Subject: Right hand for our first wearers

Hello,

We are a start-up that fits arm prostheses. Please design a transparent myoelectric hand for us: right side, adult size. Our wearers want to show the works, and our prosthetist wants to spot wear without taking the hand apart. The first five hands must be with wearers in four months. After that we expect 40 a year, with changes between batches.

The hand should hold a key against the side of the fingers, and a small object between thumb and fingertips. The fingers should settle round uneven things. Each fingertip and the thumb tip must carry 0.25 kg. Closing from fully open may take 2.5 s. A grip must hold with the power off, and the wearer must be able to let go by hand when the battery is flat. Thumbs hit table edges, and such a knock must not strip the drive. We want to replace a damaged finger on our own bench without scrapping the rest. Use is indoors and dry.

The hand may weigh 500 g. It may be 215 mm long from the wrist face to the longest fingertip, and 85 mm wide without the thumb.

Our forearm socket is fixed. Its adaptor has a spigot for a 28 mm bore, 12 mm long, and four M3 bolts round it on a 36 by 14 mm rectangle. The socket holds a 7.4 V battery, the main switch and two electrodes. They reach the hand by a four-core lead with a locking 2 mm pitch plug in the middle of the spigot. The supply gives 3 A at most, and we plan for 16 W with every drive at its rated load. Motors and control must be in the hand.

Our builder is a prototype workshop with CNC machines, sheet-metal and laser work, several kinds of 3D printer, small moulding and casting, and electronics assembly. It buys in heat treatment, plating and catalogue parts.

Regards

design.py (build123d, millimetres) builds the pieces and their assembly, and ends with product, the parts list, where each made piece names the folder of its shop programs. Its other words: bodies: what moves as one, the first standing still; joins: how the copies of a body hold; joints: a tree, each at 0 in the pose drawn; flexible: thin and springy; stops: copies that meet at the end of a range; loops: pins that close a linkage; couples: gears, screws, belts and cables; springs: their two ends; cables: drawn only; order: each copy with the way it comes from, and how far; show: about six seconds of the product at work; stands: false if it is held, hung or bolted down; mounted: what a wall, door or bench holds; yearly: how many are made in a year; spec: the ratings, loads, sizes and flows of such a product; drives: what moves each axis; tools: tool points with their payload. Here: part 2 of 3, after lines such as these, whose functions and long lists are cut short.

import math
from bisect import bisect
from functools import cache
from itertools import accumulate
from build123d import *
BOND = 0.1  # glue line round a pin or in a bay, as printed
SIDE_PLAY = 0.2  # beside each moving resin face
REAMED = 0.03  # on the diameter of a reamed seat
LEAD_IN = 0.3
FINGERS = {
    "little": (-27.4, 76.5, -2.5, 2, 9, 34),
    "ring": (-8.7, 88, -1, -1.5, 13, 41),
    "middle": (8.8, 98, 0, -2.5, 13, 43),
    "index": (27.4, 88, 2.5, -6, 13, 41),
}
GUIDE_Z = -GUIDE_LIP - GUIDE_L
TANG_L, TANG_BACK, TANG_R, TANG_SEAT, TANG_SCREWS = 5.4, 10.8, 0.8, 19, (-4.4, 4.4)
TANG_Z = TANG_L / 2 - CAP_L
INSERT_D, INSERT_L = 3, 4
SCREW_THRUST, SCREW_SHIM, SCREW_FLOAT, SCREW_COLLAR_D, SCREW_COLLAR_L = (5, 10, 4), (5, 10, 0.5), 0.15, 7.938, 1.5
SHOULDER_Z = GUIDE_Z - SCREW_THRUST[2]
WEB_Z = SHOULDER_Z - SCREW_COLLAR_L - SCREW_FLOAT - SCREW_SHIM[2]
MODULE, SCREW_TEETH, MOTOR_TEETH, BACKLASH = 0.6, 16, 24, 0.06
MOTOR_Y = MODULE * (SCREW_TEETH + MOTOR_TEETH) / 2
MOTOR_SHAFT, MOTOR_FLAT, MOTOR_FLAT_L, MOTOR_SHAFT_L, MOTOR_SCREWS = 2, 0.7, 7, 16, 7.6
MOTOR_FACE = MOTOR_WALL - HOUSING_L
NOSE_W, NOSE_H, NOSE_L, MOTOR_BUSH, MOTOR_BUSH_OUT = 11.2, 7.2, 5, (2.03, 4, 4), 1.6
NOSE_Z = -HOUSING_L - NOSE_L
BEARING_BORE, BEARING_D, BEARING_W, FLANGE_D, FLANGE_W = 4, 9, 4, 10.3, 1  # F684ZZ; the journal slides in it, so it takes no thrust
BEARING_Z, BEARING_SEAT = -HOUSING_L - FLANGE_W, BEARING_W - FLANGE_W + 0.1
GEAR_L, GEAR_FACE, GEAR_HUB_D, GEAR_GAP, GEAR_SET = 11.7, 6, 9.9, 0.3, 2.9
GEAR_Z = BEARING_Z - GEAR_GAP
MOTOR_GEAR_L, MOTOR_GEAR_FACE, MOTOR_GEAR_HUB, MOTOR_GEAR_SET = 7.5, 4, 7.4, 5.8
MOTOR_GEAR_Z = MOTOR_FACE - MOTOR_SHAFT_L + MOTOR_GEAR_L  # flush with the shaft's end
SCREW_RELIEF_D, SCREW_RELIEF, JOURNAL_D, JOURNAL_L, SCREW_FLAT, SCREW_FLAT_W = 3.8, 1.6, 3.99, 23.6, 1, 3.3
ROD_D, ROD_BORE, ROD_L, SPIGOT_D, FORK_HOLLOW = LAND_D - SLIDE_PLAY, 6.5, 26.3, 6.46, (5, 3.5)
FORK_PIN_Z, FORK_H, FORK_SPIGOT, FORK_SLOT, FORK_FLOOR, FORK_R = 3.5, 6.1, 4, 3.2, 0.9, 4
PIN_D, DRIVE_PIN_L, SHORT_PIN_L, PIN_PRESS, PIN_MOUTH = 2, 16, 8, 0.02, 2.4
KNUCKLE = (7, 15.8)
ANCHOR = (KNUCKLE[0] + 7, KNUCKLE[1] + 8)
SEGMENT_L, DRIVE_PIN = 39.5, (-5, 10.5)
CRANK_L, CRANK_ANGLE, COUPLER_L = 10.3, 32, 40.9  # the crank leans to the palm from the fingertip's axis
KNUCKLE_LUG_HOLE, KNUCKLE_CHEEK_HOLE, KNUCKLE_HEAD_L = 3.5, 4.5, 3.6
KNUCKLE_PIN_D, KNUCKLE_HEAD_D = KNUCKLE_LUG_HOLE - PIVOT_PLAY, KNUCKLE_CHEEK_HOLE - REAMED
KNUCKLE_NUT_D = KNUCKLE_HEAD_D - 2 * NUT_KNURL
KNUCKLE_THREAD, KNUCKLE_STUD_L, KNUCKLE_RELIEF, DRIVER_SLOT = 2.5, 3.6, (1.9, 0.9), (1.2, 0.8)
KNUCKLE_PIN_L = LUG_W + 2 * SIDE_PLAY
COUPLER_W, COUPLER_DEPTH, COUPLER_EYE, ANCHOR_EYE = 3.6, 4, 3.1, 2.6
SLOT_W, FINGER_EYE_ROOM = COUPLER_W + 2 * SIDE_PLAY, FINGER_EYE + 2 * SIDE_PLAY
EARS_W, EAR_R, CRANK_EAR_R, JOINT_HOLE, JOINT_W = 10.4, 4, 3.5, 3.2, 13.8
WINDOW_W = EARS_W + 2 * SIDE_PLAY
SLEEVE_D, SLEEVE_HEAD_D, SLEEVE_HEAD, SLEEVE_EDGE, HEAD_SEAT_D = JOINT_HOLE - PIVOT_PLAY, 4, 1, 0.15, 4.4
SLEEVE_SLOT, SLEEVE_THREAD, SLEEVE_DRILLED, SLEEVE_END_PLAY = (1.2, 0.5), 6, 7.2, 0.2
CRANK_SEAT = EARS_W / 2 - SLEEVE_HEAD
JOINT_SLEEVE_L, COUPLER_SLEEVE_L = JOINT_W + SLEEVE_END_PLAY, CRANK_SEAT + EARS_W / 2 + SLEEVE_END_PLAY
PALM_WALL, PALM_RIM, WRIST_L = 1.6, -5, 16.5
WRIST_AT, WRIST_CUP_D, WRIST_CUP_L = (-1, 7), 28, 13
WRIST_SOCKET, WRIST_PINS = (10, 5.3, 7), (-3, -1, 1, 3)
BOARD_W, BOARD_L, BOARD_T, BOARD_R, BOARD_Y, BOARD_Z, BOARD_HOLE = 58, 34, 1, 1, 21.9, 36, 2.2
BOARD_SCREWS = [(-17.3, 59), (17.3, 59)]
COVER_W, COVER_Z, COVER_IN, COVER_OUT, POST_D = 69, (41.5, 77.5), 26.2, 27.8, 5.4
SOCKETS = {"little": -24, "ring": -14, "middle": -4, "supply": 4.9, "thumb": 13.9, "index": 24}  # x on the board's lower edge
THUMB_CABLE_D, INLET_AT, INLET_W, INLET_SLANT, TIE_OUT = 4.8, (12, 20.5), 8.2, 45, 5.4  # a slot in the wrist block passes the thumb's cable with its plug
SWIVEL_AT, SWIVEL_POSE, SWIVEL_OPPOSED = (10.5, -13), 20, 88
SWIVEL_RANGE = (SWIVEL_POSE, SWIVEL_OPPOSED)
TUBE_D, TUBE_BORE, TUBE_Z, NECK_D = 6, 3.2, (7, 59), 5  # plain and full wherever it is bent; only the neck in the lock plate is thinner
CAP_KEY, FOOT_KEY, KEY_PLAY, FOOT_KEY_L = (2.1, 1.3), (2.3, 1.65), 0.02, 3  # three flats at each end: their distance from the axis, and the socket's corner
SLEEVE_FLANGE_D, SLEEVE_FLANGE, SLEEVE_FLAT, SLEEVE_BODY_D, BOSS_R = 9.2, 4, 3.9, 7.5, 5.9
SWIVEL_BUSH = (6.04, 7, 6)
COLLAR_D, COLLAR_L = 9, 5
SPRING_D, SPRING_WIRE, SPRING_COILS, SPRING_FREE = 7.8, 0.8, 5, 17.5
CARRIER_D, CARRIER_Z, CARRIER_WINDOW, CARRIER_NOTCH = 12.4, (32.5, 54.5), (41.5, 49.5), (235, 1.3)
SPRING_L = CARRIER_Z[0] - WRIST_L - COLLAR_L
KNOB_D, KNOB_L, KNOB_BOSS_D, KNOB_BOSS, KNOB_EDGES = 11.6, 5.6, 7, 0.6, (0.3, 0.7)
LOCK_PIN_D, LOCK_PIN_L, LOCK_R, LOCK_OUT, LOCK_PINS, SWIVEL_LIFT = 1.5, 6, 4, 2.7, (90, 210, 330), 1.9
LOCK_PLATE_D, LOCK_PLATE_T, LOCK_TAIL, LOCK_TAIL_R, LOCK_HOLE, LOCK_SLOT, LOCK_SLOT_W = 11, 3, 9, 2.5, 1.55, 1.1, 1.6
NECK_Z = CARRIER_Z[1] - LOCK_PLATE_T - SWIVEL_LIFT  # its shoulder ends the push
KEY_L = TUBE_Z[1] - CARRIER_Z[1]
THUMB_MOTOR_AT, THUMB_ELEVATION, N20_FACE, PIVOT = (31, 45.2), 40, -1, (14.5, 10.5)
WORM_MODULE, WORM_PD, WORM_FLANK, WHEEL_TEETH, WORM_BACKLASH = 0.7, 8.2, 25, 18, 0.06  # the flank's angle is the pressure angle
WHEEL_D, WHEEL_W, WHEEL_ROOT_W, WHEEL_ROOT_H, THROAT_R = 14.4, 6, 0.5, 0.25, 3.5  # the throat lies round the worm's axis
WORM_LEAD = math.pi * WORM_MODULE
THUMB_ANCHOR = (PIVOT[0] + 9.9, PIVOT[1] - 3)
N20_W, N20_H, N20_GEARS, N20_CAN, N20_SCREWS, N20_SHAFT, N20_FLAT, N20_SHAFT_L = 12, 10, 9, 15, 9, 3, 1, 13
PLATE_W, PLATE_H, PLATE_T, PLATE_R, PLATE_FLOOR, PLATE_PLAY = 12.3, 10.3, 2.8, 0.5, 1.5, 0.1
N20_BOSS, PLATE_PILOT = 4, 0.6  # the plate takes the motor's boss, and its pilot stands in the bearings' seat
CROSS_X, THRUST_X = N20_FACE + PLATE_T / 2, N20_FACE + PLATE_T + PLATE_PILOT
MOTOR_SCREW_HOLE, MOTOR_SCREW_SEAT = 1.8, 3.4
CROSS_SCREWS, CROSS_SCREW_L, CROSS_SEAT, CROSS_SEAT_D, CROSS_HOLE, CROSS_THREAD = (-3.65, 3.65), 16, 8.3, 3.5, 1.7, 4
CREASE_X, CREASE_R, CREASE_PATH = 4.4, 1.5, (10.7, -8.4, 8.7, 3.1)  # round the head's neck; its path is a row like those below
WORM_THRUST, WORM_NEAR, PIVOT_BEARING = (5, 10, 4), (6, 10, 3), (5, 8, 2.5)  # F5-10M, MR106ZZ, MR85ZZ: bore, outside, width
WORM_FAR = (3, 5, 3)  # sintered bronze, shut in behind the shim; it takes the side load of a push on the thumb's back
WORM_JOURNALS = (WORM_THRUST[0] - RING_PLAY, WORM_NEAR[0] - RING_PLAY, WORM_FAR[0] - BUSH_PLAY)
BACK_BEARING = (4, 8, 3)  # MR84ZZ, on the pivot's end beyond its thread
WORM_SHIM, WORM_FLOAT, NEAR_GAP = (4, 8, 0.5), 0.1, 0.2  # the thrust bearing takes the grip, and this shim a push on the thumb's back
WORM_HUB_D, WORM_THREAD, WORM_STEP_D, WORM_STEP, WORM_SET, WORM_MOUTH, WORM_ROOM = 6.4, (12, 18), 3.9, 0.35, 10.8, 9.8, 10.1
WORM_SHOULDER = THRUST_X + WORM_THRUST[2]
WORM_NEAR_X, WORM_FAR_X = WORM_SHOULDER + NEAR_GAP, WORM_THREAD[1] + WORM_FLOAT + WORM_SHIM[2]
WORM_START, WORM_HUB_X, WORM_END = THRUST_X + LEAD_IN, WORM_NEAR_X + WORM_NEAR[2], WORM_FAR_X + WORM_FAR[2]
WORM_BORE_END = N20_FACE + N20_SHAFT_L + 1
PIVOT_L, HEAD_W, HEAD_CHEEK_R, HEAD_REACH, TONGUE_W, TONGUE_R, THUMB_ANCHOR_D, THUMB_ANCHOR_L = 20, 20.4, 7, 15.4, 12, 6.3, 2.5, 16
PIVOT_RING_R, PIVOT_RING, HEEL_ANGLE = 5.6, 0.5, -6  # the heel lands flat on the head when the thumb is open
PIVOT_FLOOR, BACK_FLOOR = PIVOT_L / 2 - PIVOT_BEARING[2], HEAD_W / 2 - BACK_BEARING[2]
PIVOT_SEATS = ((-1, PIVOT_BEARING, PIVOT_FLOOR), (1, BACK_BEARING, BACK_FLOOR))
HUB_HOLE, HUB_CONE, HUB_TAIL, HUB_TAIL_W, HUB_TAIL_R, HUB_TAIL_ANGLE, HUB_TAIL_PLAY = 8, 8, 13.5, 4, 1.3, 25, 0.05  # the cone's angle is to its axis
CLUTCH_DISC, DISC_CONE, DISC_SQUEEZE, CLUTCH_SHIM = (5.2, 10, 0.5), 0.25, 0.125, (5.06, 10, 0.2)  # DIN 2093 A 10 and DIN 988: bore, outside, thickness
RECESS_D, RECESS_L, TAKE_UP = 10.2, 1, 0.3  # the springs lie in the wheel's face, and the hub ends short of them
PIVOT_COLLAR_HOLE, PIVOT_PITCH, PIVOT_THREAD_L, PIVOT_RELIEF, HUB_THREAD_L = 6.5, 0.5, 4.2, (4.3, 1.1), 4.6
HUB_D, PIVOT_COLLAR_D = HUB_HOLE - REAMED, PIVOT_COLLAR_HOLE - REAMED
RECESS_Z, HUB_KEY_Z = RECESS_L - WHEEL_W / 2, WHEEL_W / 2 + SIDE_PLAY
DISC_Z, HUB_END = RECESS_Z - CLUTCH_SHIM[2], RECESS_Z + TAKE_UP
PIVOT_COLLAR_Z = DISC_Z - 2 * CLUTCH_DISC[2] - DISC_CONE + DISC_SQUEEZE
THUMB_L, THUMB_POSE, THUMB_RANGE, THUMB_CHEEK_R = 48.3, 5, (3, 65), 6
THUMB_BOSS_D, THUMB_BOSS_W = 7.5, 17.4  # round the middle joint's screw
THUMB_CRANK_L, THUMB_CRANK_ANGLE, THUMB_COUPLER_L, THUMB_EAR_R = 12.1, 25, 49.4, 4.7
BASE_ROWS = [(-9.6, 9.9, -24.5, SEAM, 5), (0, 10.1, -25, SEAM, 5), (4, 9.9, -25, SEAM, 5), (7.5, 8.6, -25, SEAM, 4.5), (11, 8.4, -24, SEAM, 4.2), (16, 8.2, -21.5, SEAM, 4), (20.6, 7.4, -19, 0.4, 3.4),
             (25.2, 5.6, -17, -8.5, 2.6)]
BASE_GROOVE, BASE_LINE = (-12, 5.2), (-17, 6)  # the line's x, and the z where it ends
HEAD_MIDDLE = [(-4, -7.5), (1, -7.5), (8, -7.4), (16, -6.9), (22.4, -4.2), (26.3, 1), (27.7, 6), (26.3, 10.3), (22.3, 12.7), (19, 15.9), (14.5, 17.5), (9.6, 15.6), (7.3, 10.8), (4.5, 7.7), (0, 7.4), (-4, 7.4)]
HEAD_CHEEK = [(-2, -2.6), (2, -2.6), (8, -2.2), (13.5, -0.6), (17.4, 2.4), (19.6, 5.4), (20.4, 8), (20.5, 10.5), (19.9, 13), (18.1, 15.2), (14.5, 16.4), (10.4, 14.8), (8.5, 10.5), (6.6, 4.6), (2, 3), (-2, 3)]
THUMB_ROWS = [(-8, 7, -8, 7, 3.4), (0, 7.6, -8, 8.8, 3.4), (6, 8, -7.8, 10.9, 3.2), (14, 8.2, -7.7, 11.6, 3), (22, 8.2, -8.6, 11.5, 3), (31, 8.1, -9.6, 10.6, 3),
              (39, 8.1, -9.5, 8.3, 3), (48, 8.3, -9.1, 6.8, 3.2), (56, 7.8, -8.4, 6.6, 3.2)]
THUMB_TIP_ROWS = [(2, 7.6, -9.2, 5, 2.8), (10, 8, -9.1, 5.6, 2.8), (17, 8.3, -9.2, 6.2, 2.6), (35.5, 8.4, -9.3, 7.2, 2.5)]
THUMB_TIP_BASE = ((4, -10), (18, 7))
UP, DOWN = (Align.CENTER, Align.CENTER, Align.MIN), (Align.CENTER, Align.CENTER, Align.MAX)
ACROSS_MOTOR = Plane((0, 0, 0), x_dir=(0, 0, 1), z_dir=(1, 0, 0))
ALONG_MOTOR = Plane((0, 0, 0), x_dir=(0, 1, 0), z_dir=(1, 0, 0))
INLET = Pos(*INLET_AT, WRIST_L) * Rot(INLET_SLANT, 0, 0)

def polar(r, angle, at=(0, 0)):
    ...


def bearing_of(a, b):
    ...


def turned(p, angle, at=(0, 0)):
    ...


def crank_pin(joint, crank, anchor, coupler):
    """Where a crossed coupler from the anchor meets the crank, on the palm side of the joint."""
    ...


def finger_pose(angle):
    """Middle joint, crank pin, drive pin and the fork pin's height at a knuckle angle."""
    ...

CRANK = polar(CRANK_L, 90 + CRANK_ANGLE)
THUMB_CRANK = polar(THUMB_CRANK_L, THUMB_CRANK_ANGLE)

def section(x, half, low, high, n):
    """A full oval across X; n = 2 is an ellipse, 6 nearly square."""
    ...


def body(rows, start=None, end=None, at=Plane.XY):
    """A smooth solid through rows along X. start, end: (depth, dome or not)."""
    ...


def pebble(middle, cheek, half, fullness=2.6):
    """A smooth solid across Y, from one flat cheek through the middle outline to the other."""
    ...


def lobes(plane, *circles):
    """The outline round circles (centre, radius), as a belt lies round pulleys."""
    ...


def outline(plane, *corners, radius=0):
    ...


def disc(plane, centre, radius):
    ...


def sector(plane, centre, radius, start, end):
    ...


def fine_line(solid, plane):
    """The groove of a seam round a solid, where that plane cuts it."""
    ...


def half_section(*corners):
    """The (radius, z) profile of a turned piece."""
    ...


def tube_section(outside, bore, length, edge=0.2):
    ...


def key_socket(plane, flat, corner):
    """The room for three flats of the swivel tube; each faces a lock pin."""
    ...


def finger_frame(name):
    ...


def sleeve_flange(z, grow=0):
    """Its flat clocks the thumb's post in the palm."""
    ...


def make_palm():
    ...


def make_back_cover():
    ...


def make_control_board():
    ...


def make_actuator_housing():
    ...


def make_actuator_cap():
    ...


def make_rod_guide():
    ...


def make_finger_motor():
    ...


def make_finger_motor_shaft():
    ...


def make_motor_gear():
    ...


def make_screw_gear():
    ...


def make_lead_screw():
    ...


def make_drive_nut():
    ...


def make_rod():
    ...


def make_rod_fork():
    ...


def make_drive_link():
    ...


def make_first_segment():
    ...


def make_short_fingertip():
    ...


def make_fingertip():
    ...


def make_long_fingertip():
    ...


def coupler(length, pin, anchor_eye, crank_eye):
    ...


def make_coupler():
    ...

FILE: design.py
def make_knuckle_pin():
    r, head, stud, (relief_d, relief), end = KNUCKLE_PIN_D / 2, KNUCKLE_HEAD_D / 2, KNUCKLE_THREAD / 2, KNUCKLE_RELIEF, -KNUCKLE_PIN_L - KNUCKLE_STUD_L
    with BuildPart() as pin:
        revolve(half_section((0, end), (stud - LEAD_IN, end), (stud, end + LEAD_IN), (stud, -KNUCKLE_PIN_L - relief), (relief_d / 2, -KNUCKLE_PIN_L - relief), (relief_d / 2, -KNUCKLE_PIN_L), (r, -KNUCKLE_PIN_L),
                             (r, 0), (head - LEAD_IN, 0), (head, LEAD_IN), (head, KNUCKLE_HEAD_L - 0.2), (head - 0.2, KNUCKLE_HEAD_L), (0, KNUCKLE_HEAD_L)), Axis.Z)
        with Locations((0, 0, KNUCKLE_HEAD_L)):
            Box(2 * KNUCKLE_HEAD_D, *DRIVER_SLOT, align=DOWN, mode=Mode.SUBTRACT)
    return pin.part


def make_knuckle_nut():
    with BuildPart() as nut:
        revolve(tube_section(KNUCKLE_NUT_D, KNUCKLE_THREAD, KNUCKLE_HEAD_L, LEAD_IN), Axis.Z)
    return nut.part


def pivot_sleeve(length):
    r, head, edge = SLEEVE_D / 2, SLEEVE_HEAD_D / 2, SLEEVE_EDGE
    with BuildPart() as sleeve:
        revolve(half_section((0, -SLEEVE_HEAD), (head - edge, -SLEEVE_HEAD), (head, edge - SLEEVE_HEAD), (head, 0), (r, 0), (r, length - edge), (r - edge, length), (0, length)), Axis.Z)
        with Locations((0, 0, length)):  # M2
            Hole(2 / 2, SLEEVE_THREAD)
            Hole(1.6 / 2, SLEEVE_DRILLED)
        with Locations((0, 0, -SLEEVE_HEAD)):
            Box(2 * SLEEVE_HEAD_D, *SLEEVE_SLOT, align=UP, mode=Mode.SUBTRACT)
    return sleeve.part


def make_joint_sleeve():
    return pivot_sleeve(JOINT_SLEEVE_L)


def make_coupler_sleeve():
    return pivot_sleeve(COUPLER_SLEEVE_L)


# Thumb

THUMB_DRIVE = Pos(THUMB_MOTOR_AT[0], 0, THUMB_MOTOR_AT[1]) * Rot(0, -THUMB_ELEVATION, 0)
HUB_IN_SEGMENT = Rot(0, -HUB_TAIL_ANGLE, 0) * Rot(-90, 0, 0)


def lock_outline(z, grow=0):
    """The tail keys the lock plate into the thumb's base."""
    return lobes(Plane.XY.offset(z), ((0, 0), LOCK_PLATE_D / 2 + grow), ((LOCK_TAIL, 0), LOCK_TAIL_R + grow))


def cone_radius(z):
    """Of the clutch's hub and of the wheel's bore."""
    return HUB_D / 2 - (HUB_KEY_Z - z) * math.tan(math.radians(HUB_CONE))


def hub_key(plane, d, grow=0):
    """The hub's round neck with its tail along x."""
    with BuildSketch(plane) as key:
        Circle(d / 2)
        with Locations((HUB_TAIL / 2, 0)):
            SlotCenterToCenter(HUB_TAIL, HUB_TAIL_W + 2 * grow)
        fillet(key.vertices().filter_by_position(Axis.X, 0, d / 2), HUB_TAIL_R + 4 * grow)
    return key.sketch


def wheel_flank(z, reach, way):
    """The point of a tooth gap on +x that the worm's flank touches as they roll, z off the wheel's middle plane and so far from the worm's axis toward the wheel's."""
    r, pitch, lean, rise = math.hypot(z, reach), WORM_MODULE * WHEEL_TEETH / 2, math.tan(math.radians(WORM_FLANK)), WORM_LEAD / math.tau
    along = way * (WORM_LEAD / 4 + WORM_BACKLASH / 2 - (r - WORM_PD / 2) * lean) + rise * math.atan2(z, reach)
    touch = (reach + pitch - PIVOT[1]) / (way * lean * reach / r + rise * z / r**2)  # there the flank's normal passes through the pitch point
    return Vector(*turned((PIVOT[1] - reach, touch), math.degrees((along - touch) / pitch)), z)


def wheel_gap(z):
    """A section of the throated tooth gap; its root is relieved to let the saw in."""
    deep = math.sqrt((WORM_PD / 2 + 1.2 * WORM_MODULE) ** 2 - z**2)
    start = deep - WHEEL_ROOT_H
    left, right = ([wheel_flank(z, start + (WORM_HUB_D / 2 - start) * k / 5, way) for k in range(6)] for way in (1, -1))
    root = [Vector(*turned((PIVOT[1] - deep + abs(side) / 8, side), bearing_of((0, 0), tuple(left[0] + right[0]))), z) for side in (WHEEL_ROOT_W / 2, 0, -WHEEL_ROOT_W / 2)]
    curves = [Edge.make_spline(points, parameters=list(range(len(points)))) for points in (left[::-1], [left[0], root[0]], root, [root[2], right[0]], right)]
    return Wire([*curves, Edge.make_line(right[-1], left[-1])])

def thumb_head():
    gap = TONGUE_W / 2 + 1.5 * SIDE_PLAY
    with BuildPart(mode=Mode.PRIVATE) as ring:
        extrude(disc(Plane.XZ, PIVOT, PIVOT_RING_R), amount=HEAD_W / 2, both=True)
        chamfer(ring.edges().filter_by(GeomType.CIRCLE), LEAD_IN)
    with BuildPart() as head:
        add(pebble(HEAD_MIDDLE, HEAD_CHEEK, HEAD_W / 2 - PIVOT_RING))
        add(ring.part)
        path = section(CREASE_X, *CREASE_PATH)
        sweep(disc(Plane(path @ 0, z_dir=path % 0), (0, 0), CREASE_R), path, mode=Mode.SUBTRACT)
        # room for the segment's tongue, the wheel and the coupler
        extrude(disc(Plane.XZ, PIVOT, TONGUE_R + 0.4), amount=gap, both=True, mode=Mode.SUBTRACT)
        extrude(sector(Plane.XZ, PIVOT, 20, THUMB_RANGE[0] + HEEL_ANGLE, 178), amount=gap, both=True, mode=Mode.SUBTRACT)
        extrude(lobes(Plane.XZ, (PIVOT, 7.5), ((PIVOT[0], 20), 7.5)), amount=WHEEL_W / 2 + 0.4, both=True, mode=Mode.SUBTRACT)
        extrude(lobes(Plane.XZ, (THUMB_ANCHOR, ANCHOR_EYE + 0.4), ((32, THUMB_ANCHOR[1]), 3), ((THUMB_ANCHOR[0] - 1, 16), 4)), amount=SLOT_W / 2, both=True, mode=Mode.SUBTRACT)
        extrude(disc(Plane.XZ, PIVOT, 3.4), amount=HEAD_W, both=True, mode=Mode.SUBTRACT)
        for side, bearing, floor in PIVOT_SEATS:
            extrude(disc(Plane.XZ.offset(-side * floor), PIVOT, (bearing[1] + REAMED) / 2), amount=-side * 5, mode=Mode.SUBTRACT)
        extrude(disc(Plane.XZ, THUMB_ANCHOR, (THUMB_ANCHOR_D + REAMED) / 2), amount=HEAD_W, both=True, mode=Mode.SUBTRACT)
    return head.part


def thumb_casing():
    """Motor block and gear head, printed as one."""
    near, mouth, room, shim, far = (WORM_NEAR[1] + REAMED) / 2, WORM_MOUTH / 2, WORM_ROOM / 2, WORM_SHIM[1] / 2 + BOND, (WORM_FAR[1] + REAMED) / 2
    end = WORM_END + 0.1
    with BuildPart() as casing:
        add(body(BASE_ROWS, start=(3, False), end=(2, False), at=ACROSS_MOTOR))
        add(fine_line(casing.part, Plane.YZ.offset(BASE_LINE[0])).split(Plane.XY.offset(BASE_LINE[1]), Keep.BOTTOM), mode=Mode.SUBTRACT)
        extrude(disc(Plane.YZ, (0, BASE_GROOVE[0]), BASE_GROOVE[1]), amount=40, both=True, mode=Mode.SUBTRACT)
        add(thumb_head())
        with BuildSketch(ALONG_MOTOR.offset(N20_FACE + PLATE_T + BOND)):
            Rectangle(PLATE_W + PLATE_PLAY, PLATE_H + PLATE_PLAY)
        extrude(amount=-45, mode=Mode.SUBTRACT)
        # the worm's chamber and bearing seats
        revolve(outline(Plane.XY, (0, 0), (0, near), (WORM_HUB_X + LEAD_IN, near), (WORM_HUB_X + 2 * LEAD_IN, mouth), (WORM_THREAD[0], mouth), (WORM_THREAD[0] + 0.5, room),
                        (WORM_THREAD[1] - 0.8, room), (WORM_THREAD[1] + 0.2, shim), (WORM_FAR_X, shim), (WORM_FAR_X, far), (end, far), (end + 0.6 * far, 0)), Axis.X, mode=Mode.SUBTRACT)
        for z in CROSS_SCREWS:
            head = Plane.XZ.offset(-CROSS_SEAT)
            extrude(disc(head, (CROSS_X, z), CROSS_HOLE / 2), amount=CROSS_SCREW_L + 0.3, mode=Mode.SUBTRACT)
            extrude(disc(head, (CROSS_X, z), CROSS_SEAT_D / 2), amount=-4, mode=Mode.SUBTRACT)
    return casing.part


def make_thumb_base():
    low, high = CARRIER_Z
    with BuildPart() as base:
        with Locations((0, 0, low)):
            Cylinder(CARRIER_D / 2, high - low, align=UP, rotation=(0, 0, 180))
        fillet(base.edges().sort_by(Axis.Z)[0], 0.8)
        add(THUMB_DRIVE * thumb_casing())
        extrude(outline(Plane.XZ, (-10, CARRIER_WINDOW[0]), (-1.6, CARRIER_WINDOW[0]), (-1.6, CARRIER_WINDOW[1]), (-10, CARRIER_WINDOW[1]), radius=2), amount=10, both=True, mode=Mode.SUBTRACT)
        at, radius = CARRIER_NOTCH
        extrude(disc(Plane((*polar(SPRING_D / 2 + 0.6, at), low), z_dir=(*polar(1, at), 0)), (0, 0), radius), amount=3, mode=Mode.SUBTRACT)
        with Locations((0, 0, high)):
            Cylinder(KNOB_D / 2 + 0.5, 10, align=UP, mode=Mode.SUBTRACT)
        # the tube bears only in the bush and in the lock plate
        Cylinder(TUBE_D / 2 + 0.2, 70, align=UP, mode=Mode.SUBTRACT)
        extrude(disc(Plane.XY.offset(low), (0, 0), SWIVEL_BUSH[1] / 2), amount=SWIVEL_BUSH[2], mode=Mode.SUBTRACT)
        extrude(lock_outline(high - LOCK_PLATE_T, BOND), amount=12, mode=Mode.SUBTRACT)
    return base.part


def make_lock_plate():
    with BuildPart() as plate:
        extrude(lock_outline(0), amount=-LOCK_PLATE_T)
        Hole((NECK_D + REAMED) / 2)
        with BuildSketch():  # each slot ends over a hole
            for at in LOCK_PINS:
                SlotArc(Edge.make_circle(LOCK_R, start_angle=at + SWIVEL_POSE, end_angle=at + SWIVEL_OPPOSED), LOCK_SLOT_W)
        extrude(amount=-LOCK_SLOT, mode=Mode.SUBTRACT)
        with Locations(*(polar(LOCK_R, at + setting) for at in LOCK_PINS for setting in SWIVEL_RANGE)):
            Hole(LOCK_HOLE / 2)
    return plate.part


def make_thumb_segment():
    joint = (THUMB_L, 0)
    with BuildPart() as boss:
        extrude(disc(Plane.XZ, joint, THUMB_BOSS_D / 2), amount=THUMB_BOSS_W / 2, both=True)
        chamfer(boss.edges().filter_by(GeomType.CIRCLE), LEAD_IN)
    with BuildPart() as segment:
        with BuildSketch(Plane.XZ):
            Circle(TONGUE_R)
            with Locations(joint):
                Circle(THUMB_CHEEK_R)
            with BuildLine():
                Polyline((0, 0), polar(TONGUE_R - 0.1, 130), (2.5, 10.5), (10, 14), (THUMB_L - 6, 14), (THUMB_L + 1, THUMB_CHEEK_R - 0.2), (THUMB_L - 1.5, -5), (THUMB_L - 1.5, -12), polar(HEAD_REACH + 6, -36), polar(HEAD_REACH, -36))
                ThreePointArc(polar(HEAD_REACH, -36), polar(HEAD_REACH, -20), polar(HEAD_REACH, HEEL_ANGLE))
                Line(polar(HEAD_REACH, HEEL_ANGLE), (0, 0))
            make_face()
        extrude(amount=12, both=True)
        add(body(THUMB_ROWS), mode=Mode.INTERSECT)
        add(boss.part)
        for way in (-1, 1):  # the tongue between the head's cheeks
            beside = Plane.XZ.offset(way * TONGUE_W / 2)
            extrude(lobes(beside, ((0, 0), HEAD_CHEEK_R + 0.6), (polar(HEAD_REACH - 3.5, -8), 3.6)), amount=way * 5, mode=Mode.SUBTRACT)
        extrude(disc(Plane.XZ.offset(-HUB_KEY_Z), (0, 0), 7.5), amount=HUB_KEY_Z - PIVOT_COLLAR_Z + DISC_SQUEEZE + SIDE_PLAY, mode=Mode.SUBTRACT)  # for the wheel and its slack springs
        extrude(hub_key(Plane(HUB_IN_SEGMENT).offset(HUB_KEY_Z - BOND), HUB_HOLE, HUB_TAIL_PLAY), amount=8, mode=Mode.SUBTRACT)
        extrude(outline(Plane.XZ, (5, -12), (5, -2), (10, -0.5), (THUMB_L - 11, 10.4), (THUMB_L - 11, 14), (60, 14), (60, -6), (THUMB_L - 12, -2), (16, -7.5), (16, -12)), amount=SLOT_W / 2, both=True, mode=Mode.SUBTRACT)
        extrude(lobes(Plane.XZ, (joint, 8), ((THUMB_L - 2.8, 12), 5.4), ((THUMB_L + 8, 0), 8)), amount=WINDOW_W / 2, both=True, mode=Mode.SUBTRACT)
        for centre, d in (((0, 0), PIVOT_COLLAR_HOLE), (joint, JOINT_HOLE)):
            extrude(disc(Plane.XZ, centre, d / 2), amount=12, both=True, mode=Mode.SUBTRACT)
        for way in (-1, 1):  # seats of the screw's head and of the sleeve's
            extrude(disc(Plane.XZ.offset(way * JOINT_W / 2), joint, HEAD_SEAT_D / 2), amount=way * 2, mode=Mode.SUBTRACT)
        with Locations(Plane((THUMB_L, JOINT_W / 2, 0), z_dir=(0, 1, 0))):
            Cone(JOINT_HOLE / 2, JOINT_HOLE / 2 + LEAD_IN, LEAD_IN, align=DOWN, mode=Mode.SUBTRACT)
    return segment.part


def make_thumb_tip():
    (x0, z0), (x1, z1) = THUMB_TIP_BASE
    with BuildPart() as ears:
        with BuildSketch(Plane.XZ) as side:
            add(lobes(Plane.XY, ((0, 0), 5), ((2, -3.4), 3.8), ((14, -3), 4), ((16, 0), 3)))
            add(lobes(Plane.XY, (THUMB_CRANK, THUMB_EAR_R), ((17, 1), 3)))
            fillet(side.vertices().sort_by_distance((THUMB_CRANK[0] - THUMB_EAR_R, THUMB_CRANK[1], 0))[0], 1.5)  # the waist between the two eyes
        extrude(amount=EARS_W / 2, both=True)
        fillet(ears.edges().group_by(Axis.Y)[0] + ears.edges().group_by(Axis.Y)[-1], 1.2)
    with BuildPart() as tip:
        add(body(THUMB_TIP_ROWS, end=(11.5, True)))
        extrude(outline(Plane.XZ, (x0, z0), (x1, z1), (x1, 12), (0, 12), (0, z0)), amount=12, both=True, mode=Mode.SUBTRACT)
        add(ears.part)
        extrude(lobes(Plane.XZ, (THUMB_CRANK, COUPLER_EYE + 0.5), ((THUMB_CRANK[0] - 2, 14), COUPLER_EYE + 0.5), ((-6, 8), 4), ((-6, 1), 4)), amount=SLOT_W / 2, both=True, mode=Mode.SUBTRACT)
        for centre in ((0, 0), THUMB_CRANK):
            extrude(disc(Plane.XZ, centre, JOINT_HOLE / 2), amount=12, both=True, mode=Mode.SUBTRACT)
        for seat, way in ((EARS_W / 2, 1), (CRANK_SEAT, -1)):  # seats of the screw's head and of the sleeve's
            extrude(disc(Plane.XZ.offset(way * seat), THUMB_CRANK, HEAD_SEAT_D / 2), amount=way * 5, mode=Mode.SUBTRACT)
    return tip.part


def make_thumb_coupler():
    return coupler(THUMB_COUPLER_L, THUMB_ANCHOR_D, ANCHOR_EYE, COUPLER_EYE)


def make_thumb_motor():
    end = -N20_GEARS - N20_CAN
    with BuildPart() as motor:
        Box(N20_W, N20_H, 1.5, align=DOWN)  # front plate
        with Locations((0, 0, 1 - N20_GEARS)):
            Box(N20_W, N20_H, 1, align=DOWN)
        with Locations((N20_W / 2 - 1.1, 1.1 - N20_H / 2, -0.5), (1.1 - N20_W / 2, N20_H / 2 - 1.1, -0.5)):
            Cylinder(1, N20_GEARS - 1, align=DOWN)  # posts between the plates
        with Locations((-1.8, -1.8, 0.8 - N20_GEARS)):
            Cylinder(2.9, 3.2, align=UP)  # a middle gear
        Cylinder(N20_BOSS / 2, 0.8, align=UP)
        Cylinder(N20_SHAFT / 2 + 0.03, 4, mode=Mode.SUBTRACT)
        with GridLocations(N20_SCREWS, 0, 2, 1):
            Cylinder(0.8, 4, mode=Mode.SUBTRACT)
        with BuildSketch(Plane.XY.offset(-N20_GEARS)):
            Circle(N20_W / 2)
            Rectangle(N20_W + 1, N20_H, mode=Mode.INTERSECT)
        extrude(amount=-N20_CAN)
        with Locations((0, 0, end)):
            Cylinder(2.5, 1.5, align=DOWN)  # rear bearing
    return motor.part


def make_thumb_motor_shaft():
    with BuildPart() as shaft:
        with Locations((0, 0, -4.5)):
            Cylinder(N20_SHAFT / 2, N20_SHAFT_L + 4.5, align=UP)
            Cylinder(3.6, 2.8, align=UP)  # the last gear
        with Locations((0, N20_FLAT, 1)):
            Box(N20_SHAFT, N20_SHAFT, N20_SHAFT_L, align=(Align.CENTER, Align.MIN, Align.MIN), mode=Mode.SUBTRACT)
    return shaft.part


def make_thumb_encoder():
    with BuildPart() as encoder:
        Box(N20_W, N20_H, 1, align=DOWN)
        Cylinder(1.5, 3, align=DOWN)
        with Locations((0, 0, -2.8)):
            Cylinder(3.8, 2.2, align=DOWN)
        with Locations((0, 1 - N20_H / 2, -1)):
            Box(8, 2, 1.2, align=DOWN)  # lead terminals
    return encoder.part


def make_motor_plate():
    with BuildPart() as plate:
        with BuildSketch():
            RectangleRounded(PLATE_W, PLATE_H, PLATE_R)
        extrude(amount=PLATE_T)
        Cylinder(WORM_NEAR[1] / 2, PLATE_T + PLATE_PILOT, align=UP)
        Hole((N20_BOSS + REAMED) / 2)
        with GridLocations(N20_SCREWS, 0, 2, 1):
            Hole(MOTOR_SCREW_HOLE / 2)
        with BuildSketch(Plane.XY.offset(PLATE_FLOOR)):  # the heads' seats run out at the sides
            with GridLocations(N20_SCREWS + 4, 0, 2, 1):
                SlotCenterToCenter(4, MOTOR_SCREW_SEAT)
        extrude(amount=PLATE_T, mode=Mode.SUBTRACT)
        for y in CROSS_SCREWS:
            extrude(disc(Plane.YZ, (y, PLATE_T / 2), 0.8), amount=PLATE_W, both=True, mode=Mode.SUBTRACT)
            extrude(disc(Plane.YZ.offset(PLATE_W / 2 - CROSS_THREAD), (y, PLATE_T / 2), CROSS_HOLE / 2), amount=-PLATE_W, mode=Mode.SUBTRACT)
    return plate.part


def make_worm():
    tip, root = WORM_PD / 2 + WORM_MODULE, WORM_PD / 2 - 1.25 * WORM_MODULE
    thrust, near, far = (d / 2 for d in WORM_JOURNALS)
    start, (cut0, cut1), end = WORM_START, WORM_THREAD, WORM_END
    hub, step = WORM_HUB_D / 2, WORM_STEP_D / 2
    width = lambda r: WORM_LEAD / 4 + (r - WORM_PD / 2) * math.tan(math.radians(WORM_FLANK))
    groove = sweep(half_section((root, -width(root)), (tip + 0.1, -width(tip + 0.1)), (tip + 0.1, width(tip + 0.1)), (root, width(root))), Helix(WORM_LEAD, WORM_LEAD, WORM_PD / 2), is_frenet=True)
    with BuildPart() as thread:
        with Locations((0, 0, cut0)):
            Cylinder(tip, cut1 - cut0, align=UP, rotation=(0, 0, 90))
        chamfer(thread.edges().filter_by(GeomType.CIRCLE), tip - hub)  # leaves no feather where the thread runs out
        for k in range(-2, 3):
            add(Pos(0, 0, PIVOT[0] + k * WORM_LEAD) * groove, mode=Mode.SUBTRACT)
    with BuildPart() as worm:
        revolve(half_section((0, start), (thrust - LEAD_IN, start), (thrust, start + LEAD_IN), (thrust, WORM_SHOULDER), (near - 0.1, WORM_SHOULDER), (near, WORM_SHOULDER + 0.1), (near, WORM_HUB_X), (hub, WORM_HUB_X),
                             (hub, cut1), (step, cut1), (step, cut1 + WORM_STEP), (far, cut1 + WORM_STEP), (far, end - 0.2), (far - 0.2, end), (0, end)), Axis.Z)
        add(thread.part)
        Cylinder((N20_SHAFT + REAMED) / 2, WORM_BORE_END, align=UP, mode=Mode.SUBTRACT)
        extrude(disc(Plane.YZ, (0, WORM_SET), 1), amount=tip, mode=Mode.SUBTRACT)
    return worm.part


def make_worm_wheel():  # throated; each gap is milled to the worm's envelope, since the shop's hob can't feed radially
    r, half, recess = WHEEL_D / 2, WHEEL_W / 2, RECESS_D / 2
    gap = Solid.make_loft([wheel_gap((half + 0.1) * k / 3) for k in range(-3, 4)])
    with BuildPart() as wheel:
        with BuildSketch(Plane.XZ):
            add(outline(Plane.XY, (cone_radius(half), half), (r - LEAD_IN, half), (r, half - LEAD_IN), (r, LEAD_IN - half), (r - LEAD_IN, -half), (recess, -half), (recess, RECESS_Z), (cone_radius(RECESS_Z), RECESS_Z)))
            with Locations((PIVOT[1], 0)):
                Circle(THROAT_R, mode=Mode.SUBTRACT)
        revolve(axis=Axis.Z)
        with PolarLocations(0, WHEEL_TEETH, 180 / WHEEL_TEETH):
            add(gap, mode=Mode.SUBTRACT)
    return wheel.part


def make_clutch_hub():
    bore, thread_r, back, end = (PIVOT_BEARING[0] + REAMED) / 2, PIVOT_BEARING[0] / 2, TONGUE_W / 2, cone_radius(HUB_END)
    with BuildPart() as hub:
        extrude(hub_key(Plane.XY.offset(HUB_KEY_Z), HUB_D), amount=back - HUB_KEY_Z)
        revolve(half_section((0, HUB_END), (end - 0.1, HUB_END), (cone_radius(HUB_END + 0.2), HUB_END + 0.2), (HUB_D / 2, HUB_KEY_Z), (0, HUB_KEY_Z)), Axis.Z)
        revolve(half_section((0, HUB_END), (bore + LEAD_IN, HUB_END), (bore, HUB_END + LEAD_IN), (bore, back - HUB_THREAD_L), (thread_r, back - HUB_THREAD_L), (thread_r, back), (0, back)), Axis.Z, mode=Mode.SUBTRACT)
    return hub.part


def make_thumb_pivot():
    """Its plain end shows; the slot in its far end sets the clutch."""
    r, far, collar, (relief_d, relief), half, cheek = PIVOT_BEARING[0] / 2, BACK_BEARING[0] / 2, PIVOT_COLLAR_D / 2, PIVOT_RELIEF, PIVOT_L / 2, TONGUE_W / 2
    root = cheek - PIVOT_THREAD_L
    with BuildPart() as pivot:
        revolve(half_section((0, -half), (r - LEAD_IN, -half), (r, LEAD_IN - half), (r, -cheek), (collar, -cheek), (collar, PIVOT_COLLAR_Z - 0.2), (collar - 0.2, PIVOT_COLLAR_Z), (r, PIVOT_COLLAR_Z),
                             (r, root - relief), (relief_d / 2, root - relief), (relief_d / 2, root), (r, root), (r, cheek - r + far), (far, cheek), (far, half - LEAD_IN), (far - LEAD_IN, half), (0, half)), Axis.Z)
        with Locations((0, 0, half)):
            Box(PIVOT_COLLAR_D, *DRIVER_SLOT, align=DOWN, mode=Mode.SUBTRACT)
    return pivot.part


# Thumb swivel

def make_swivel_tube():
    r, neck, bore, length, shoulder = TUBE_D / 2, NECK_D / 2, TUBE_BORE / 2, TUBE_Z[1] - TUBE_Z[0], NECK_Z - TUBE_Z[0]
    with BuildPart() as tube:
        revolve(half_section((bore, 0), (r - LEAD_IN, 0), (r, LEAD_IN), (r, shoulder - 0.15), (r - 0.15, shoulder), (neck, shoulder), (neck, length - 0.2), (neck - 0.2, length), (bore, length)), Axis.Z)
        with Locations((0, 0, length)):
            with PolarLocations(CAP_KEY[0] + 1, len(LOCK_PINS), LOCK_PINS[0]):
                Box(2, NECK_D, KEY_L + 0.3, align=DOWN, mode=Mode.SUBTRACT)
        with BuildSketch():
            Circle(TUBE_D)
            add(key_socket(Plane.XY, FOOT_KEY[0] - KEY_PLAY, FOOT_KEY[1]), mode=Mode.SUBTRACT)
        extrude(amount=FOOT_KEY_L + 0.3, mode=Mode.SUBTRACT)
    return tube.part


def make_swivel_sleeve():
    """It runs through the whole wrist block; the swivel screw draws the tube down onto its tapped floor."""
    r, seat, floor = SLEEVE_BODY_D / 2, (TUBE_D + REAMED) / 2, TUBE_Z[0]
    with BuildPart() as sleeve:
        extrude(sleeve_flange(WRIST_L - SLEEVE_FLANGE), amount=SLEEVE_FLANGE)
        revolve(half_section((0, 0), (r - LEAD_IN, 0), (r, LEAD_IN), (r, WRIST_L), (0, WRIST_L)), Axis.Z)
        revolve(half_section((0, 0), (1.5, 0), (1.5, floor + FOOT_KEY_L), (seat, floor + FOOT_KEY_L), (seat, WRIST_L - LEAD_IN), (seat + LEAD_IN, WRIST_L), (0, WRIST_L)), Axis.Z, mode=Mode.SUBTRACT)
        extrude(key_socket(Plane.XY.offset(floor), *FOOT_KEY), amount=FOOT_KEY_L, dir=(0, 0, 1), mode=Mode.SUBTRACT)
    return sleeve.part


def make_spring_collar():
    with BuildPart() as collar:
        revolve(tube_section(COLLAR_D, TUBE_D + REAMED, COLLAR_L), Axis.Z)
        extrude(disc(Plane.YZ, (0, COLLAR_L / 2), 1), amount=COLLAR_D, mode=Mode.SUBTRACT)
    return collar.part


def make_swivel_spring():
    with BuildPart() as spring:
        Cylinder(SPRING_D / 2, SPRING_L, align=UP)
        Cylinder(SPRING_D / 2 - SPRING_WIRE, SPRING_L, align=UP, mode=Mode.SUBTRACT)
    return spring.part


def make_swivel_cap():
    r, bore, (lower, upper) = KNOB_D / 2, TUBE_BORE / 2, KNOB_EDGES
    with BuildPart() as cap:
        revolve(half_section((bore, 0), (r - lower, 0), (r, lower), (r, KNOB_L - upper), (r - upper, KNOB_L), (KNOB_BOSS_D / 2, KNOB_L), (KNOB_BOSS_D / 2, KNOB_L + KNOB_BOSS), (bore, KNOB_L + KNOB_BOSS)), Axis.Z)
        extrude(key_socket(Plane.XY, *CAP_KEY), amount=KEY_L, dir=(0, 0, 1), mode=Mode.SUBTRACT)
        with Locations(*(polar(LOCK_R, at) for at in LOCK_PINS)):
            Cylinder(LOCK_HOLE / 2, LOCK_PIN_L - LOCK_OUT, align=UP, mode=Mode.SUBTRACT)
    return cap.part



def outer_ring(bore, outside, width, flange=0):
    with BuildPart() as ring:
        Cylinder(outside / 2, width, align=UP)
        if flange:
            Cylinder(flange / 2, FLANGE_W, align=UP)
        Cylinder(bore / 2 + (outside - bore) / 6 + 0.03, width, align=UP, mode=Mode.SUBTRACT)
    return ring.part


def inner_ring(bore, outside, width):
    with BuildPart() as ring:
        Cylinder(bore / 2 + (outside - bore) / 6, width, align=UP)
        Cylinder(bore / 2, width, align=UP, mode=Mode.SUBTRACT)
    return ring.part


def plain_ring(bore, outside, width, start=0):
    with BuildPart() as ring:
        with BuildSketch(Plane.XY.offset(start)):
            Circle(outside / 2)
            Circle(bore / 2, mode=Mode.SUBTRACT)
        extrude(amount=width - start)
    return ring.part


def thrust_rings(bore, outside, width):
    """A thrust ball bearing's housing washer, and its shaft washer with the cage."""
    return plain_ring(bore + 0.2, outside, 0.3 * width), plain_ring(bore, outside - 0.2, width, 0.3 * width + 0.03)


def disc_spring(bore, outside, thickness, cone):
    """Unloaded, standing on its outer edge."""
    with BuildPart() as spring:
        revolve(outline(Plane.XZ, (outside / 2, 0), (outside / 2, thickness), (bore / 2, cone + thickness), (bore / 2, cone), radius=0.12 * thickness), Axis.Z)
    return spring.part


def dowel(d, length):
    with BuildPart() as pin:
        Cylinder(d / 2, length, align=UP)
        chamfer(pin.edges().filter_by(GeomType.CIRCLE), d / 10)
    return pin.part


def screw(d, length, head, height, kind):
    with BuildPart() as bolt:
        r, point = d / 2, 0.12 * d
        shank = [(0, -length), (r - point, -length), (r, point - length)]
        heads = {"pan": [(r, 0), (head / 2, 0), (head / 2, 0.45 * height), (0.3 * head, height), (0, height)], "cap": [(r, 0), (head / 2, 0), (head / 2, 0.9 * height), (0.46 * head, height), (0, height)],
                 "sunk": [(r, -height), (head / 2, 0), (0, 0)], "set": [(r, 0), (0, 0)]}
        revolve(half_section(*shank, *heads[kind]), Axis.Z)
        with BuildSketch(Plane.XY.offset(height if kind in ("pan", "cap") else 0)):
            if kind == "pan":
                Rectangle(0.5 * head, 0.12 * head)
                Rectangle(0.12 * head, 0.5 * head)
            else:
                RegularPolygon({"cap": 0.42, "sunk": 0.32, "set": 0.23}[kind] * d, 6, major_radius=False)
        extrude(amount=-0.4 * d, mode=Mode.SUBTRACT)
    return bolt.part


def make_wrist_socket():
    """JST PA, four ways of 2 mm; its keyed mouth opens into the wrist's cup."""
    width, depth, height = WRIST_SOCKET
    with BuildPart() as socket:
        Box(width, depth, height, align=DOWN)
        with Locations((0, 0, -2)):
            Box(width - 1.4, depth - 1.4, height, align=DOWN, mode=Mode.SUBTRACT)
        with Locations((0, depth / 2, -3)):
            Box(3, 2, height, align=DOWN, mode=Mode.SUBTRACT)  # the latch's way
        with Locations(*((x, 0, 1.2) for x in WRIST_PINS)):
            Box(0.5, 0.5, height, align=DOWN)
    return socket.part


def make_insert():
    with BuildPart() as insert:
        Cylinder(INSERT_D / 2, INSERT_L, align=DOWN)
        Cylinder(1, INSERT_L, align=DOWN, mode=Mode.SUBTRACT)
    return insert.part


def make_motor_socket():
    """JST SH, six ways, side entry; the wires leave toward -y."""
    with BuildPart() as pair:  # socket and plug as one piece
        Box(8, 4.25, 2.9, align=(Align.CENTER, Align.MIN, Align.MIN))
        with Locations((0, 0, 0.1)):
            Box(7, 2, 2.8, align=(Align.CENTER, Align.MAX, Align.MIN))
    return pair.part


def make_supply_socket():
    """Molex Pico-EZmate, four ways of 1.2 mm; the plug snaps in from above."""
    with BuildPart() as pair:  # socket and plug as one piece
        Box(6.6, 4.5, 1.55, align=(Align.CENTER, Align.MIN, Align.MIN))
    return pair.part


# Cable tie 2.5 x 100
CABLE_TIE_BUNDLE = 4.8  # diameter of the bundle that it is drawn round
CABLE_TIE_W = 2.5  # strap width
CABLE_TIE_T = 1  # strap thickness
CABLE_TIE_HEAD_L = 5  # head length, along the strap
CABLE_TIE_HEAD_W = 4.7  # width over all, across the head or its screw eye
CABLE_TIE_HEAD_H = 3.6  # head height, outward from the bundle
CABLE_TIE_HOLE = 0  # screw hole in the eye, 0 without one
CABLE_TIE_EYE_T = 0  # thickness of the eye, 0 without one

def make_cable_tie_tie():
    r = CABLE_TIE_BUNDLE / 2
    with BuildPart() as tie:
        with Locations((-r - CABLE_TIE_T / 2, 0, -r - CABLE_TIE_HEAD_H / 2)):
            Box(CABLE_TIE_HEAD_L, CABLE_TIE_HEAD_W, CABLE_TIE_HEAD_H)
            fillet(tie.edges().filter_by(Axis.Z), CABLE_TIE_HEAD_L / 5)
            fillet(tie.faces().sort_by(Axis.Z)[0].edges(), CABLE_TIE_T / 3)
            Box(CABLE_TIE_T * 2, CABLE_TIE_W + 0.6, CABLE_TIE_HEAD_H, mode=Mode.SUBTRACT)  # the slot for the tail
            Box(CABLE_TIE_T, CABLE_TIE_W, CABLE_TIE_HEAD_H)  # the tail, cut flush
        with BuildSketch(Plane.XZ):  # the strap leaves the head sideways and comes back down into it
            Circle(r + CABLE_TIE_T)
            with Locations((-(r + CABLE_TIE_T) / 2, -(r + CABLE_TIE_T) / 2)):
                Rectangle(r + CABLE_TIE_T, r + CABLE_TIE_T)
            Circle(r, mode=Mode.SUBTRACT)
            with Locations((-r / 2, -r / 2)):
                Rectangle(r, r, mode=Mode.SUBTRACT)
        extrude(amount=CABLE_TIE_W / 2, both=True)
        if CABLE_TIE_HOLE:  # the screw eye below the head, its back flush with the head's side, so that the tail runs along the wall
            with BuildSketch(Plane((-r - CABLE_TIE_T / 2 - CABLE_TIE_HEAD_L / 2, 0, -r - CABLE_TIE_HEAD_H - CABLE_TIE_HOLE), (0, 1, 0), (1, 0, 0))):
                Circle(CABLE_TIE_HOLE)
                with Locations((0, CABLE_TIE_HOLE / 2 + 0.5)):
                    Rectangle(1.4 * CABLE_TIE_HOLE, CABLE_TIE_HOLE + 1)
                Circle(CABLE_TIE_HOLE / 2, mode=Mode.SUBTRACT)
            extrude(amount=CABLE_TIE_EYE_T)
    return tie.part


# Places, in the product's frame

HAND = Pos(0, 0, 0)  # the wrist face is the lowest of all pieces; only the thumb's cable loop hangs below it
SWIVEL = HAND * Pos(*SWIVEL_AT, 0)
CARRIER = SWIVEL * Rot(0, 0, -SWIVEL_POSE)
THUMB = CARRIER * THUMB_DRIVE
BOARD = HAND * Plane((0, BOARD_Y, BOARD_Z), x_dir=(-1, 0, 0), z_dir=(0, 1, 0)).location
TO_X, FROM_X, TO_Y, FROM_Y = Rot(0, 90, 0), Rot(0, -90, 0), Rot(-90, 0, 0), Rot(90, 0, 0)
GEAR_TURN = {"little": -67.5, "ring": 135, "middle": 45, "index": 135}


def finger_places(name):
    frame, angle = HAND * finger_frame(name), FINGERS[name][4]
    joint, crank, drive, fork = finger_pose(angle)
    hinge = lambda at, bearing: frame * Pos(0, *at) * Rot(bearing - 90, 0, 0)
    return {"frame": frame, "rod": frame * Pos(0, 0, fork - FORK_PIN_Z), "link": hinge((0, fork), bearing_of((0, fork), drive)), "segment": hinge(KNUCKLE, 90 + angle),
            "tip": hinge(joint, bearing_of(joint, crank) - CRANK_ANGLE), "coupler": hinge(ANCHOR, bearing_of(ANCHOR, crank)), "motor": frame * Pos(0, MOTOR_Y, MOTOR_FACE),
            "knuckle": frame * Pos(0, *KNUCKLE) * (TO_X if name == "index" else FROM_X),
            "thrust": frame * Pos(0, 0, GUIDE_Z) * Rot(180, 0, 0), "screw": frame * Pos(0, 0, GEAR_Z) * Rot(0, 0, GEAR_TURN[name]), "motor gear": frame * Pos(0, MOTOR_Y, MOTOR_GEAR_Z) * Rot(0, 0, 90 + 180 / MOTOR_TEETH)}


PLACES = [finger_places(name) for name in FINGERS]
THUMB_JOINT = polar(THUMB_L, THUMB_POSE, PIVOT)
THUMB_PIN = crank_pin(THUMB_JOINT, THUMB_CRANK_L, THUMB_ANCHOR, THUMB_COUPLER_L)
thumb_hinge = lambda at, bearing: THUMB * Pos(at[0], 0, at[1]) * Rot(0, -bearing, 0)
THUMB_SEGMENT = thumb_hinge(PIVOT, THUMB_POSE)
THUMB_TIP = thumb_hinge(THUMB_JOINT, bearing_of(THUMB_JOINT, THUMB_PIN) - THUMB_CRANK_ANGLE)
THUMB_COUPLER = thumb_hinge(THUMB_ANCHOR, bearing_of(THUMB_ANCHOR, THUMB_PIN)) * ALONG_MOTOR.location
N20, WORM, WHEEL = THUMB * Pos(N20_FACE, 0, 0) * ALONG_MOTOR.location, THUMB * ACROSS_MOTOR.location, thumb_hinge(PIVOT, -90) * TO_Y
COLLAR = SWIVEL * Pos(0, 0, WRIST_L) * Rot(0, 0, -25)

if __name__ == "__main__":
    housing, cap, motor, motor_shaft = make_actuator_housing(), make_actuator_cap(), make_finger_motor(), make_finger_motor_shaft()
    motor_gear, screw_gear, lead_screw, nut, rod, fork, link = make_motor_gear(), make_screw_gear(), make_lead_screw(), make_drive_nut(), make_rod(), make_rod_fork(), make_drive_link()
    segment, tip, finger_coupler, joint_sleeve, coupler_sleeve = make_first_segment(), make_fingertip(), make_coupler(), make_joint_sleeve(), make_coupler_sleeve()
    guide, knuckle_pin, knuckle_nut = make_rod_guide(), make_knuckle_pin(), make_knuckle_nut()
    (thrust_outer, thrust_inner), (worm_outer, worm_inner) = thrust_rings(*SCREW_THRUST), thrust_rings(*WORM_THRUST)
    screw_shim, motor_bush = plain_ring(*SCREW_SHIM), plain_ring(*MOTOR_BUSH)
    screw_outer, screw_inner = outer_ring(BEARING_BORE, BEARING_D, BEARING_W, FLANGE_D), inner_ring(BEARING_BORE, BEARING_D, BEARING_W)
    short_pin, drive_pin, clutch_spring = dowel(PIN_D, SHORT_PIN_L), dowel(PIN_D, DRIVE_PIN_L), disc_spring(*CLUTCH_DISC, DISC_CONE)
    pivot_screw, motor_screw, plate_screw, cover_screw = screw(2, 5, 4, 1.6, "pan"), screw(1.6, 8, 3, 1.6, "cap"), screw(1.6, 3, 3.2, 1.3, "pan"), screw(2, 10, 4.48, 1.24, "sunk")
    actuator_screw, cross_screw, short_set_screw = screw(2, 12, 3.8, 2, "cap"), screw(1.6, CROSS_SCREW_L, 3, 1.6, "cap"), screw(2, 2, 0, 0, "set")
    large_set_screw, small_set_screw, insert, motor_socket, lock_pin = screw(3, 4, 0, 0, "set"), screw(2, 3, 0, 0, "set"), make_insert(), make_motor_socket(), dowel(LOCK_PIN_D, LOCK_PIN_L)
    # frames on the axes of the middle joints and crank pins; z points to the screws' heads
    middles = [p["tip"] * FROM_X for p in PLACES] + [THUMB_TIP * FROM_Y]
    cranks = [p["tip"] * Pos(0, *CRANK) * FROM_X for p in PLACES] + [THUMB_TIP * Pos(THUMB_CRANK[0], 0, THUMB_CRANK[1]) * FROM_Y]
    pivot_seat, back_seat = WHEEL * Pos(0, 0, -PIVOT_L / 2), WHEEL * Pos(0, 0, BACK_FLOOR)
    assembly = Compound(children=[
        HAND * make_palm(),  # Palm-1
        HAND * make_back_cover(),  # Back cover-1
        BOARD * make_control_board(),  # Control board-1
        *[BOARD * Pos(-SOCKETS[name], 0.8, BOARD_T) * motor_socket for name in (*FINGERS, "thumb")],  # Motor socket
        BOARD * Pos(-SOCKETS["supply"], 0.8, BOARD_T) * make_supply_socket(),  # Supply socket-1
        HAND * Pos(*WRIST_AT, WRIST_L) * make_wrist_socket(),  # Wrist socket-1
        *[HAND * Pos(x, BOARD_Y, z) * TO_Y * insert for x, z in BOARD_SCREWS],  # Insert
        *[HAND * Pos(x, COVER_OUT - 0.11, z) * TO_Y * cover_screw for x, z in BOARD_SCREWS],  # Cover screw
        *[p["frame"] * housing for p in PLACES],  # Actuator housing
        *[p["frame"] * cap for p in PLACES],  # Actuator cap
        *[p["frame"] * Pos(0, 0, GUIDE_Z) * guide for p in PLACES],  # Rod guide
        *[p["frame"] * Pos(x, TANG_BACK, TANG_Z) * TO_Y * insert for p in PLACES for x in TANG_SCREWS],  # Insert
        *[p["frame"] * Pos(x, TANG_SEAT, TANG_Z) * TO_Y * actuator_screw for p in PLACES for x in TANG_SCREWS],  # Actuator screw
        *[p["motor"] * motor for p in PLACES],  # Finger motor
        *[p["motor gear"] * Pos(0, 0, MOTOR_FACE - MOTOR_GEAR_Z) * motor_shaft for p in PLACES],  # Finger motor shaft
        *[p["frame"] * Pos(way * MOTOR_SCREWS / 2, MOTOR_Y, NOSE_Z) * Rot(180, 0, 0) * motor_screw for p in PLACES for way in (-1, 1)],  # Motor screw
        *[p["frame"] * Pos(0, MOTOR_Y, NOSE_Z - MOTOR_BUSH_OUT) * motor_bush for p in PLACES],  # Motor bush
        *[p["motor gear"] * motor_gear for p in PLACES],  # Motor gear
        *[p["motor gear"] * Pos(MOTOR_FLAT + 3, 0, -MOTOR_GEAR_SET) * TO_X * small_set_screw for p in PLACES],  # Small set screw
        *[p["frame"] * Pos(0, 0, BEARING_Z) * screw_outer for p in PLACES],  # Screw bearing outer
        *[p["frame"] * Pos(0, 0, BEARING_Z) * screw_inner for p in PLACES],  # Screw bearing inner
        *[p["thrust"] * thrust_outer for p in PLACES],  # Thrust bearing outer
        *[p["thrust"] * thrust_inner for p in PLACES],  # Thrust bearing inner
        *[p["frame"] * Pos(0, 0, WEB_Z) * screw_shim for p in PLACES],  # Screw shim
        *[p["screw"] * Pos(0, 0, SHOULDER_Z - GEAR_Z) * lead_screw for p in PLACES],  # Lead screw
        *[p["screw"] * screw_gear for p in PLACES],  # Screw gear
        *[p["screw"] * Pos(SCREW_FLAT + 4, 0, -GEAR_SET) * TO_X * large_set_screw for p in PLACES],  # Gear set screw
        *[p["rod"] * Pos(0, 0, -ROD_L) * nut for p in PLACES],  # Drive nut
        *[p["rod"] * Pos(0, 0, -ROD_L) * rod for p in PLACES],  # Rod
        *[p["rod"] * fork for p in PLACES],  # Rod fork
        *[p["rod"] * Pos(-SHORT_PIN_L / 2, 0, FORK_PIN_Z) * TO_X * short_pin for p in PLACES],  # Fork pin
        *[p["link"] * link for p in PLACES],  # Drive link
        *[p["segment"] * segment for p in PLACES],  # Finger segment
        *[p["knuckle"] * Pos(0, 0, KNUCKLE_PIN_L / 2) * knuckle_pin for p in PLACES],  # Knuckle pin
        *[p["knuckle"] * Rot(180, 0, 0) * Pos(0, 0, KNUCKLE_PIN_L / 2) * knuckle_nut for p in PLACES],  # Knuckle nut
        *[p["segment"] * Pos(-DRIVE_PIN_L / 2, *DRIVE_PIN) * TO_X * drive_pin for p in PLACES],  # Drive pin
        *[p["coupler"] * finger_coupler for p in PLACES],  # Coupler
        *[p["coupler"] * Pos(-SHORT_PIN_L / 2, 0, 0) * TO_X * short_pin for p in PLACES],  # Anchor pin
        PLACES[0]["tip"] * make_short_fingertip(),  # Short fingertip-1
        *[p["tip"] * tip for p in PLACES[1::2]],  # Fingertip
        PLACES[2]["tip"] * make_long_fingertip(),  # Long fingertip-1
        *[at * Pos(0, 0, -JOINT_W / 2) * joint_sleeve for at in middles],  # Joint sleeve
        *[at * Pos(0, 0, JOINT_SLEEVE_L - JOINT_W / 2) * pivot_screw for at in middles],  # Joint screw
        *[at * Pos(0, 0, -CRANK_SEAT) * coupler_sleeve for at in cranks],  # Coupler sleeve
        *[at * Pos(0, 0, COUPLER_SLEEVE_L - CRANK_SEAT) * pivot_screw for at in cranks],  # Coupler screw
        CARRIER * make_thumb_base(),  # Thumb base-1
        CARRIER * Pos(0, 0, CARRIER_Z[1]) * make_lock_plate(),  # Lock plate-1
        CARRIER * Pos(0, 0, CARRIER_Z[0]) * plain_ring(*SWIVEL_BUSH),  # Swivel bush-1
        N20 * make_thumb_motor(),  # Thumb motor-1
        N20 * make_thumb_motor_shaft(),  # Thumb motor shaft-1
        N20 * Pos(0, 0, -N20_GEARS - N20_CAN - 1.5) * make_thumb_encoder(),  # Thumb encoder-1
        N20 * make_motor_plate(),  # Motor plate-1
        *[N20 * Pos(way * N20_SCREWS / 2, 0, PLATE_FLOOR) * plate_screw for way in (-1, 1)],  # Plate screw
        *[THUMB * Pos(CROSS_X, CROSS_SEAT, z) * TO_Y * cross_screw for z in CROSS_SCREWS],  # Cross screw
        WORM * make_worm(),  # Worm-1
        WORM * Pos(N20_FLAT + 2, 0, WORM_SET) * TO_X * short_set_screw,  # Worm set screw-1
        WORM * Pos(0, 0, THRUST_X) * worm_outer,  # Worm bearing outer-1
        WORM * Pos(0, 0, THRUST_X) * worm_inner,  # Worm bearing inner-1
        WORM * Pos(0, 0, WORM_NEAR_X) * outer_ring(*WORM_NEAR),  # Near bearing outer-1
        WORM * Pos(0, 0, WORM_NEAR_X) * inner_ring(*WORM_NEAR),  # Near bearing inner-1
        WORM * Pos(0, 0, WORM_THREAD[1] + WORM_FLOAT) * plain_ring(*WORM_SHIM),  # Worm shim-1
        WORM * Pos(0, 0, WORM_FAR_X) * plain_ring(*WORM_FAR),  # End bush-1
        WHEEL * make_worm_wheel(),  # Worm wheel-1
        THUMB_SEGMENT * HUB_IN_SEGMENT * make_clutch_hub(),  # Clutch hub-1
        WHEEL * Pos(0, 0, DISC_Z) * plain_ring(*CLUTCH_SHIM),  # Clutch shim-1
        *[WHEEL * Pos(0, 0, DISC_Z - k * CLUTCH_DISC[2]) * Rot(180, 0, 0) * clutch_spring for k in range(2)],  # Clutch spring
        WHEEL * make_thumb_pivot(),  # Thumb pivot-1
        pivot_seat * outer_ring(*PIVOT_BEARING),  # Pivot bearing outer-1
        pivot_seat * inner_ring(*PIVOT_BEARING),  # Pivot bearing inner-1
        back_seat * outer_ring(*BACK_BEARING),  # Back bearing outer-1
        back_seat * inner_ring(*BACK_BEARING),  # Back bearing inner-1
        THUMB_SEGMENT * make_thumb_segment(),  # Thumb segment-1
        THUMB_COUPLER * make_thumb_coupler(),  # Thumb coupler-1
        THUMB_COUPLER * Pos(-THUMB_ANCHOR_L / 2, 0, 0) * TO_X * dowel(THUMB_ANCHOR_D, THUMB_ANCHOR_L),  # Thumb anchor pin-1
        THUMB_TIP * make_thumb_tip(),  # Thumb tip-1
        SWIVEL * make_swivel_sleeve(),  # Swivel sleeve-1
        SWIVEL * Pos(0, 0, TUBE_Z[0]) * make_swivel_tube(),  # Swivel tube-1
        COLLAR * make_spring_collar(),  # Spring collar-1
        COLLAR * Pos(TUBE_D / 2 + 2, 0, COLLAR_L / 2) * TO_X * short_set_screw,  # Collar set screw-1
        COLLAR * Pos(0, 0, COLLAR_L) * make_swivel_spring(),  # Swivel spring-1
        SWIVEL * Pos(0, 0, CARRIER_Z[1]) * make_swivel_cap(),  # Swivel cap-1
        *[SWIVEL * Pos(*polar(LOCK_R, at), CARRIER_Z[1] - LOCK_OUT) * lock_pin for at in LOCK_PINS],  # Lock pin
        SWIVEL * Pos(0, 0, CARRIER_Z[1] + KNOB_L + KNOB_BOSS) * screw(3, 60, 5.5, 3, "cap"),  # Swivel screw-1
        HAND * INLET * Pos(0, 0, TIE_OUT) * Rot(0, 0, 225) * FROM_Y * make_cable_tie_tie(),  # Cable tie-1
    ])


def spot(place, *p):
    return [round(v, 3) for v in (place * Pos(*p)).position]


def way(place, *d):
    return [round(b - a, 5) for a, b in zip((place * Pos()).position, (place * Pos(*d)).position)]
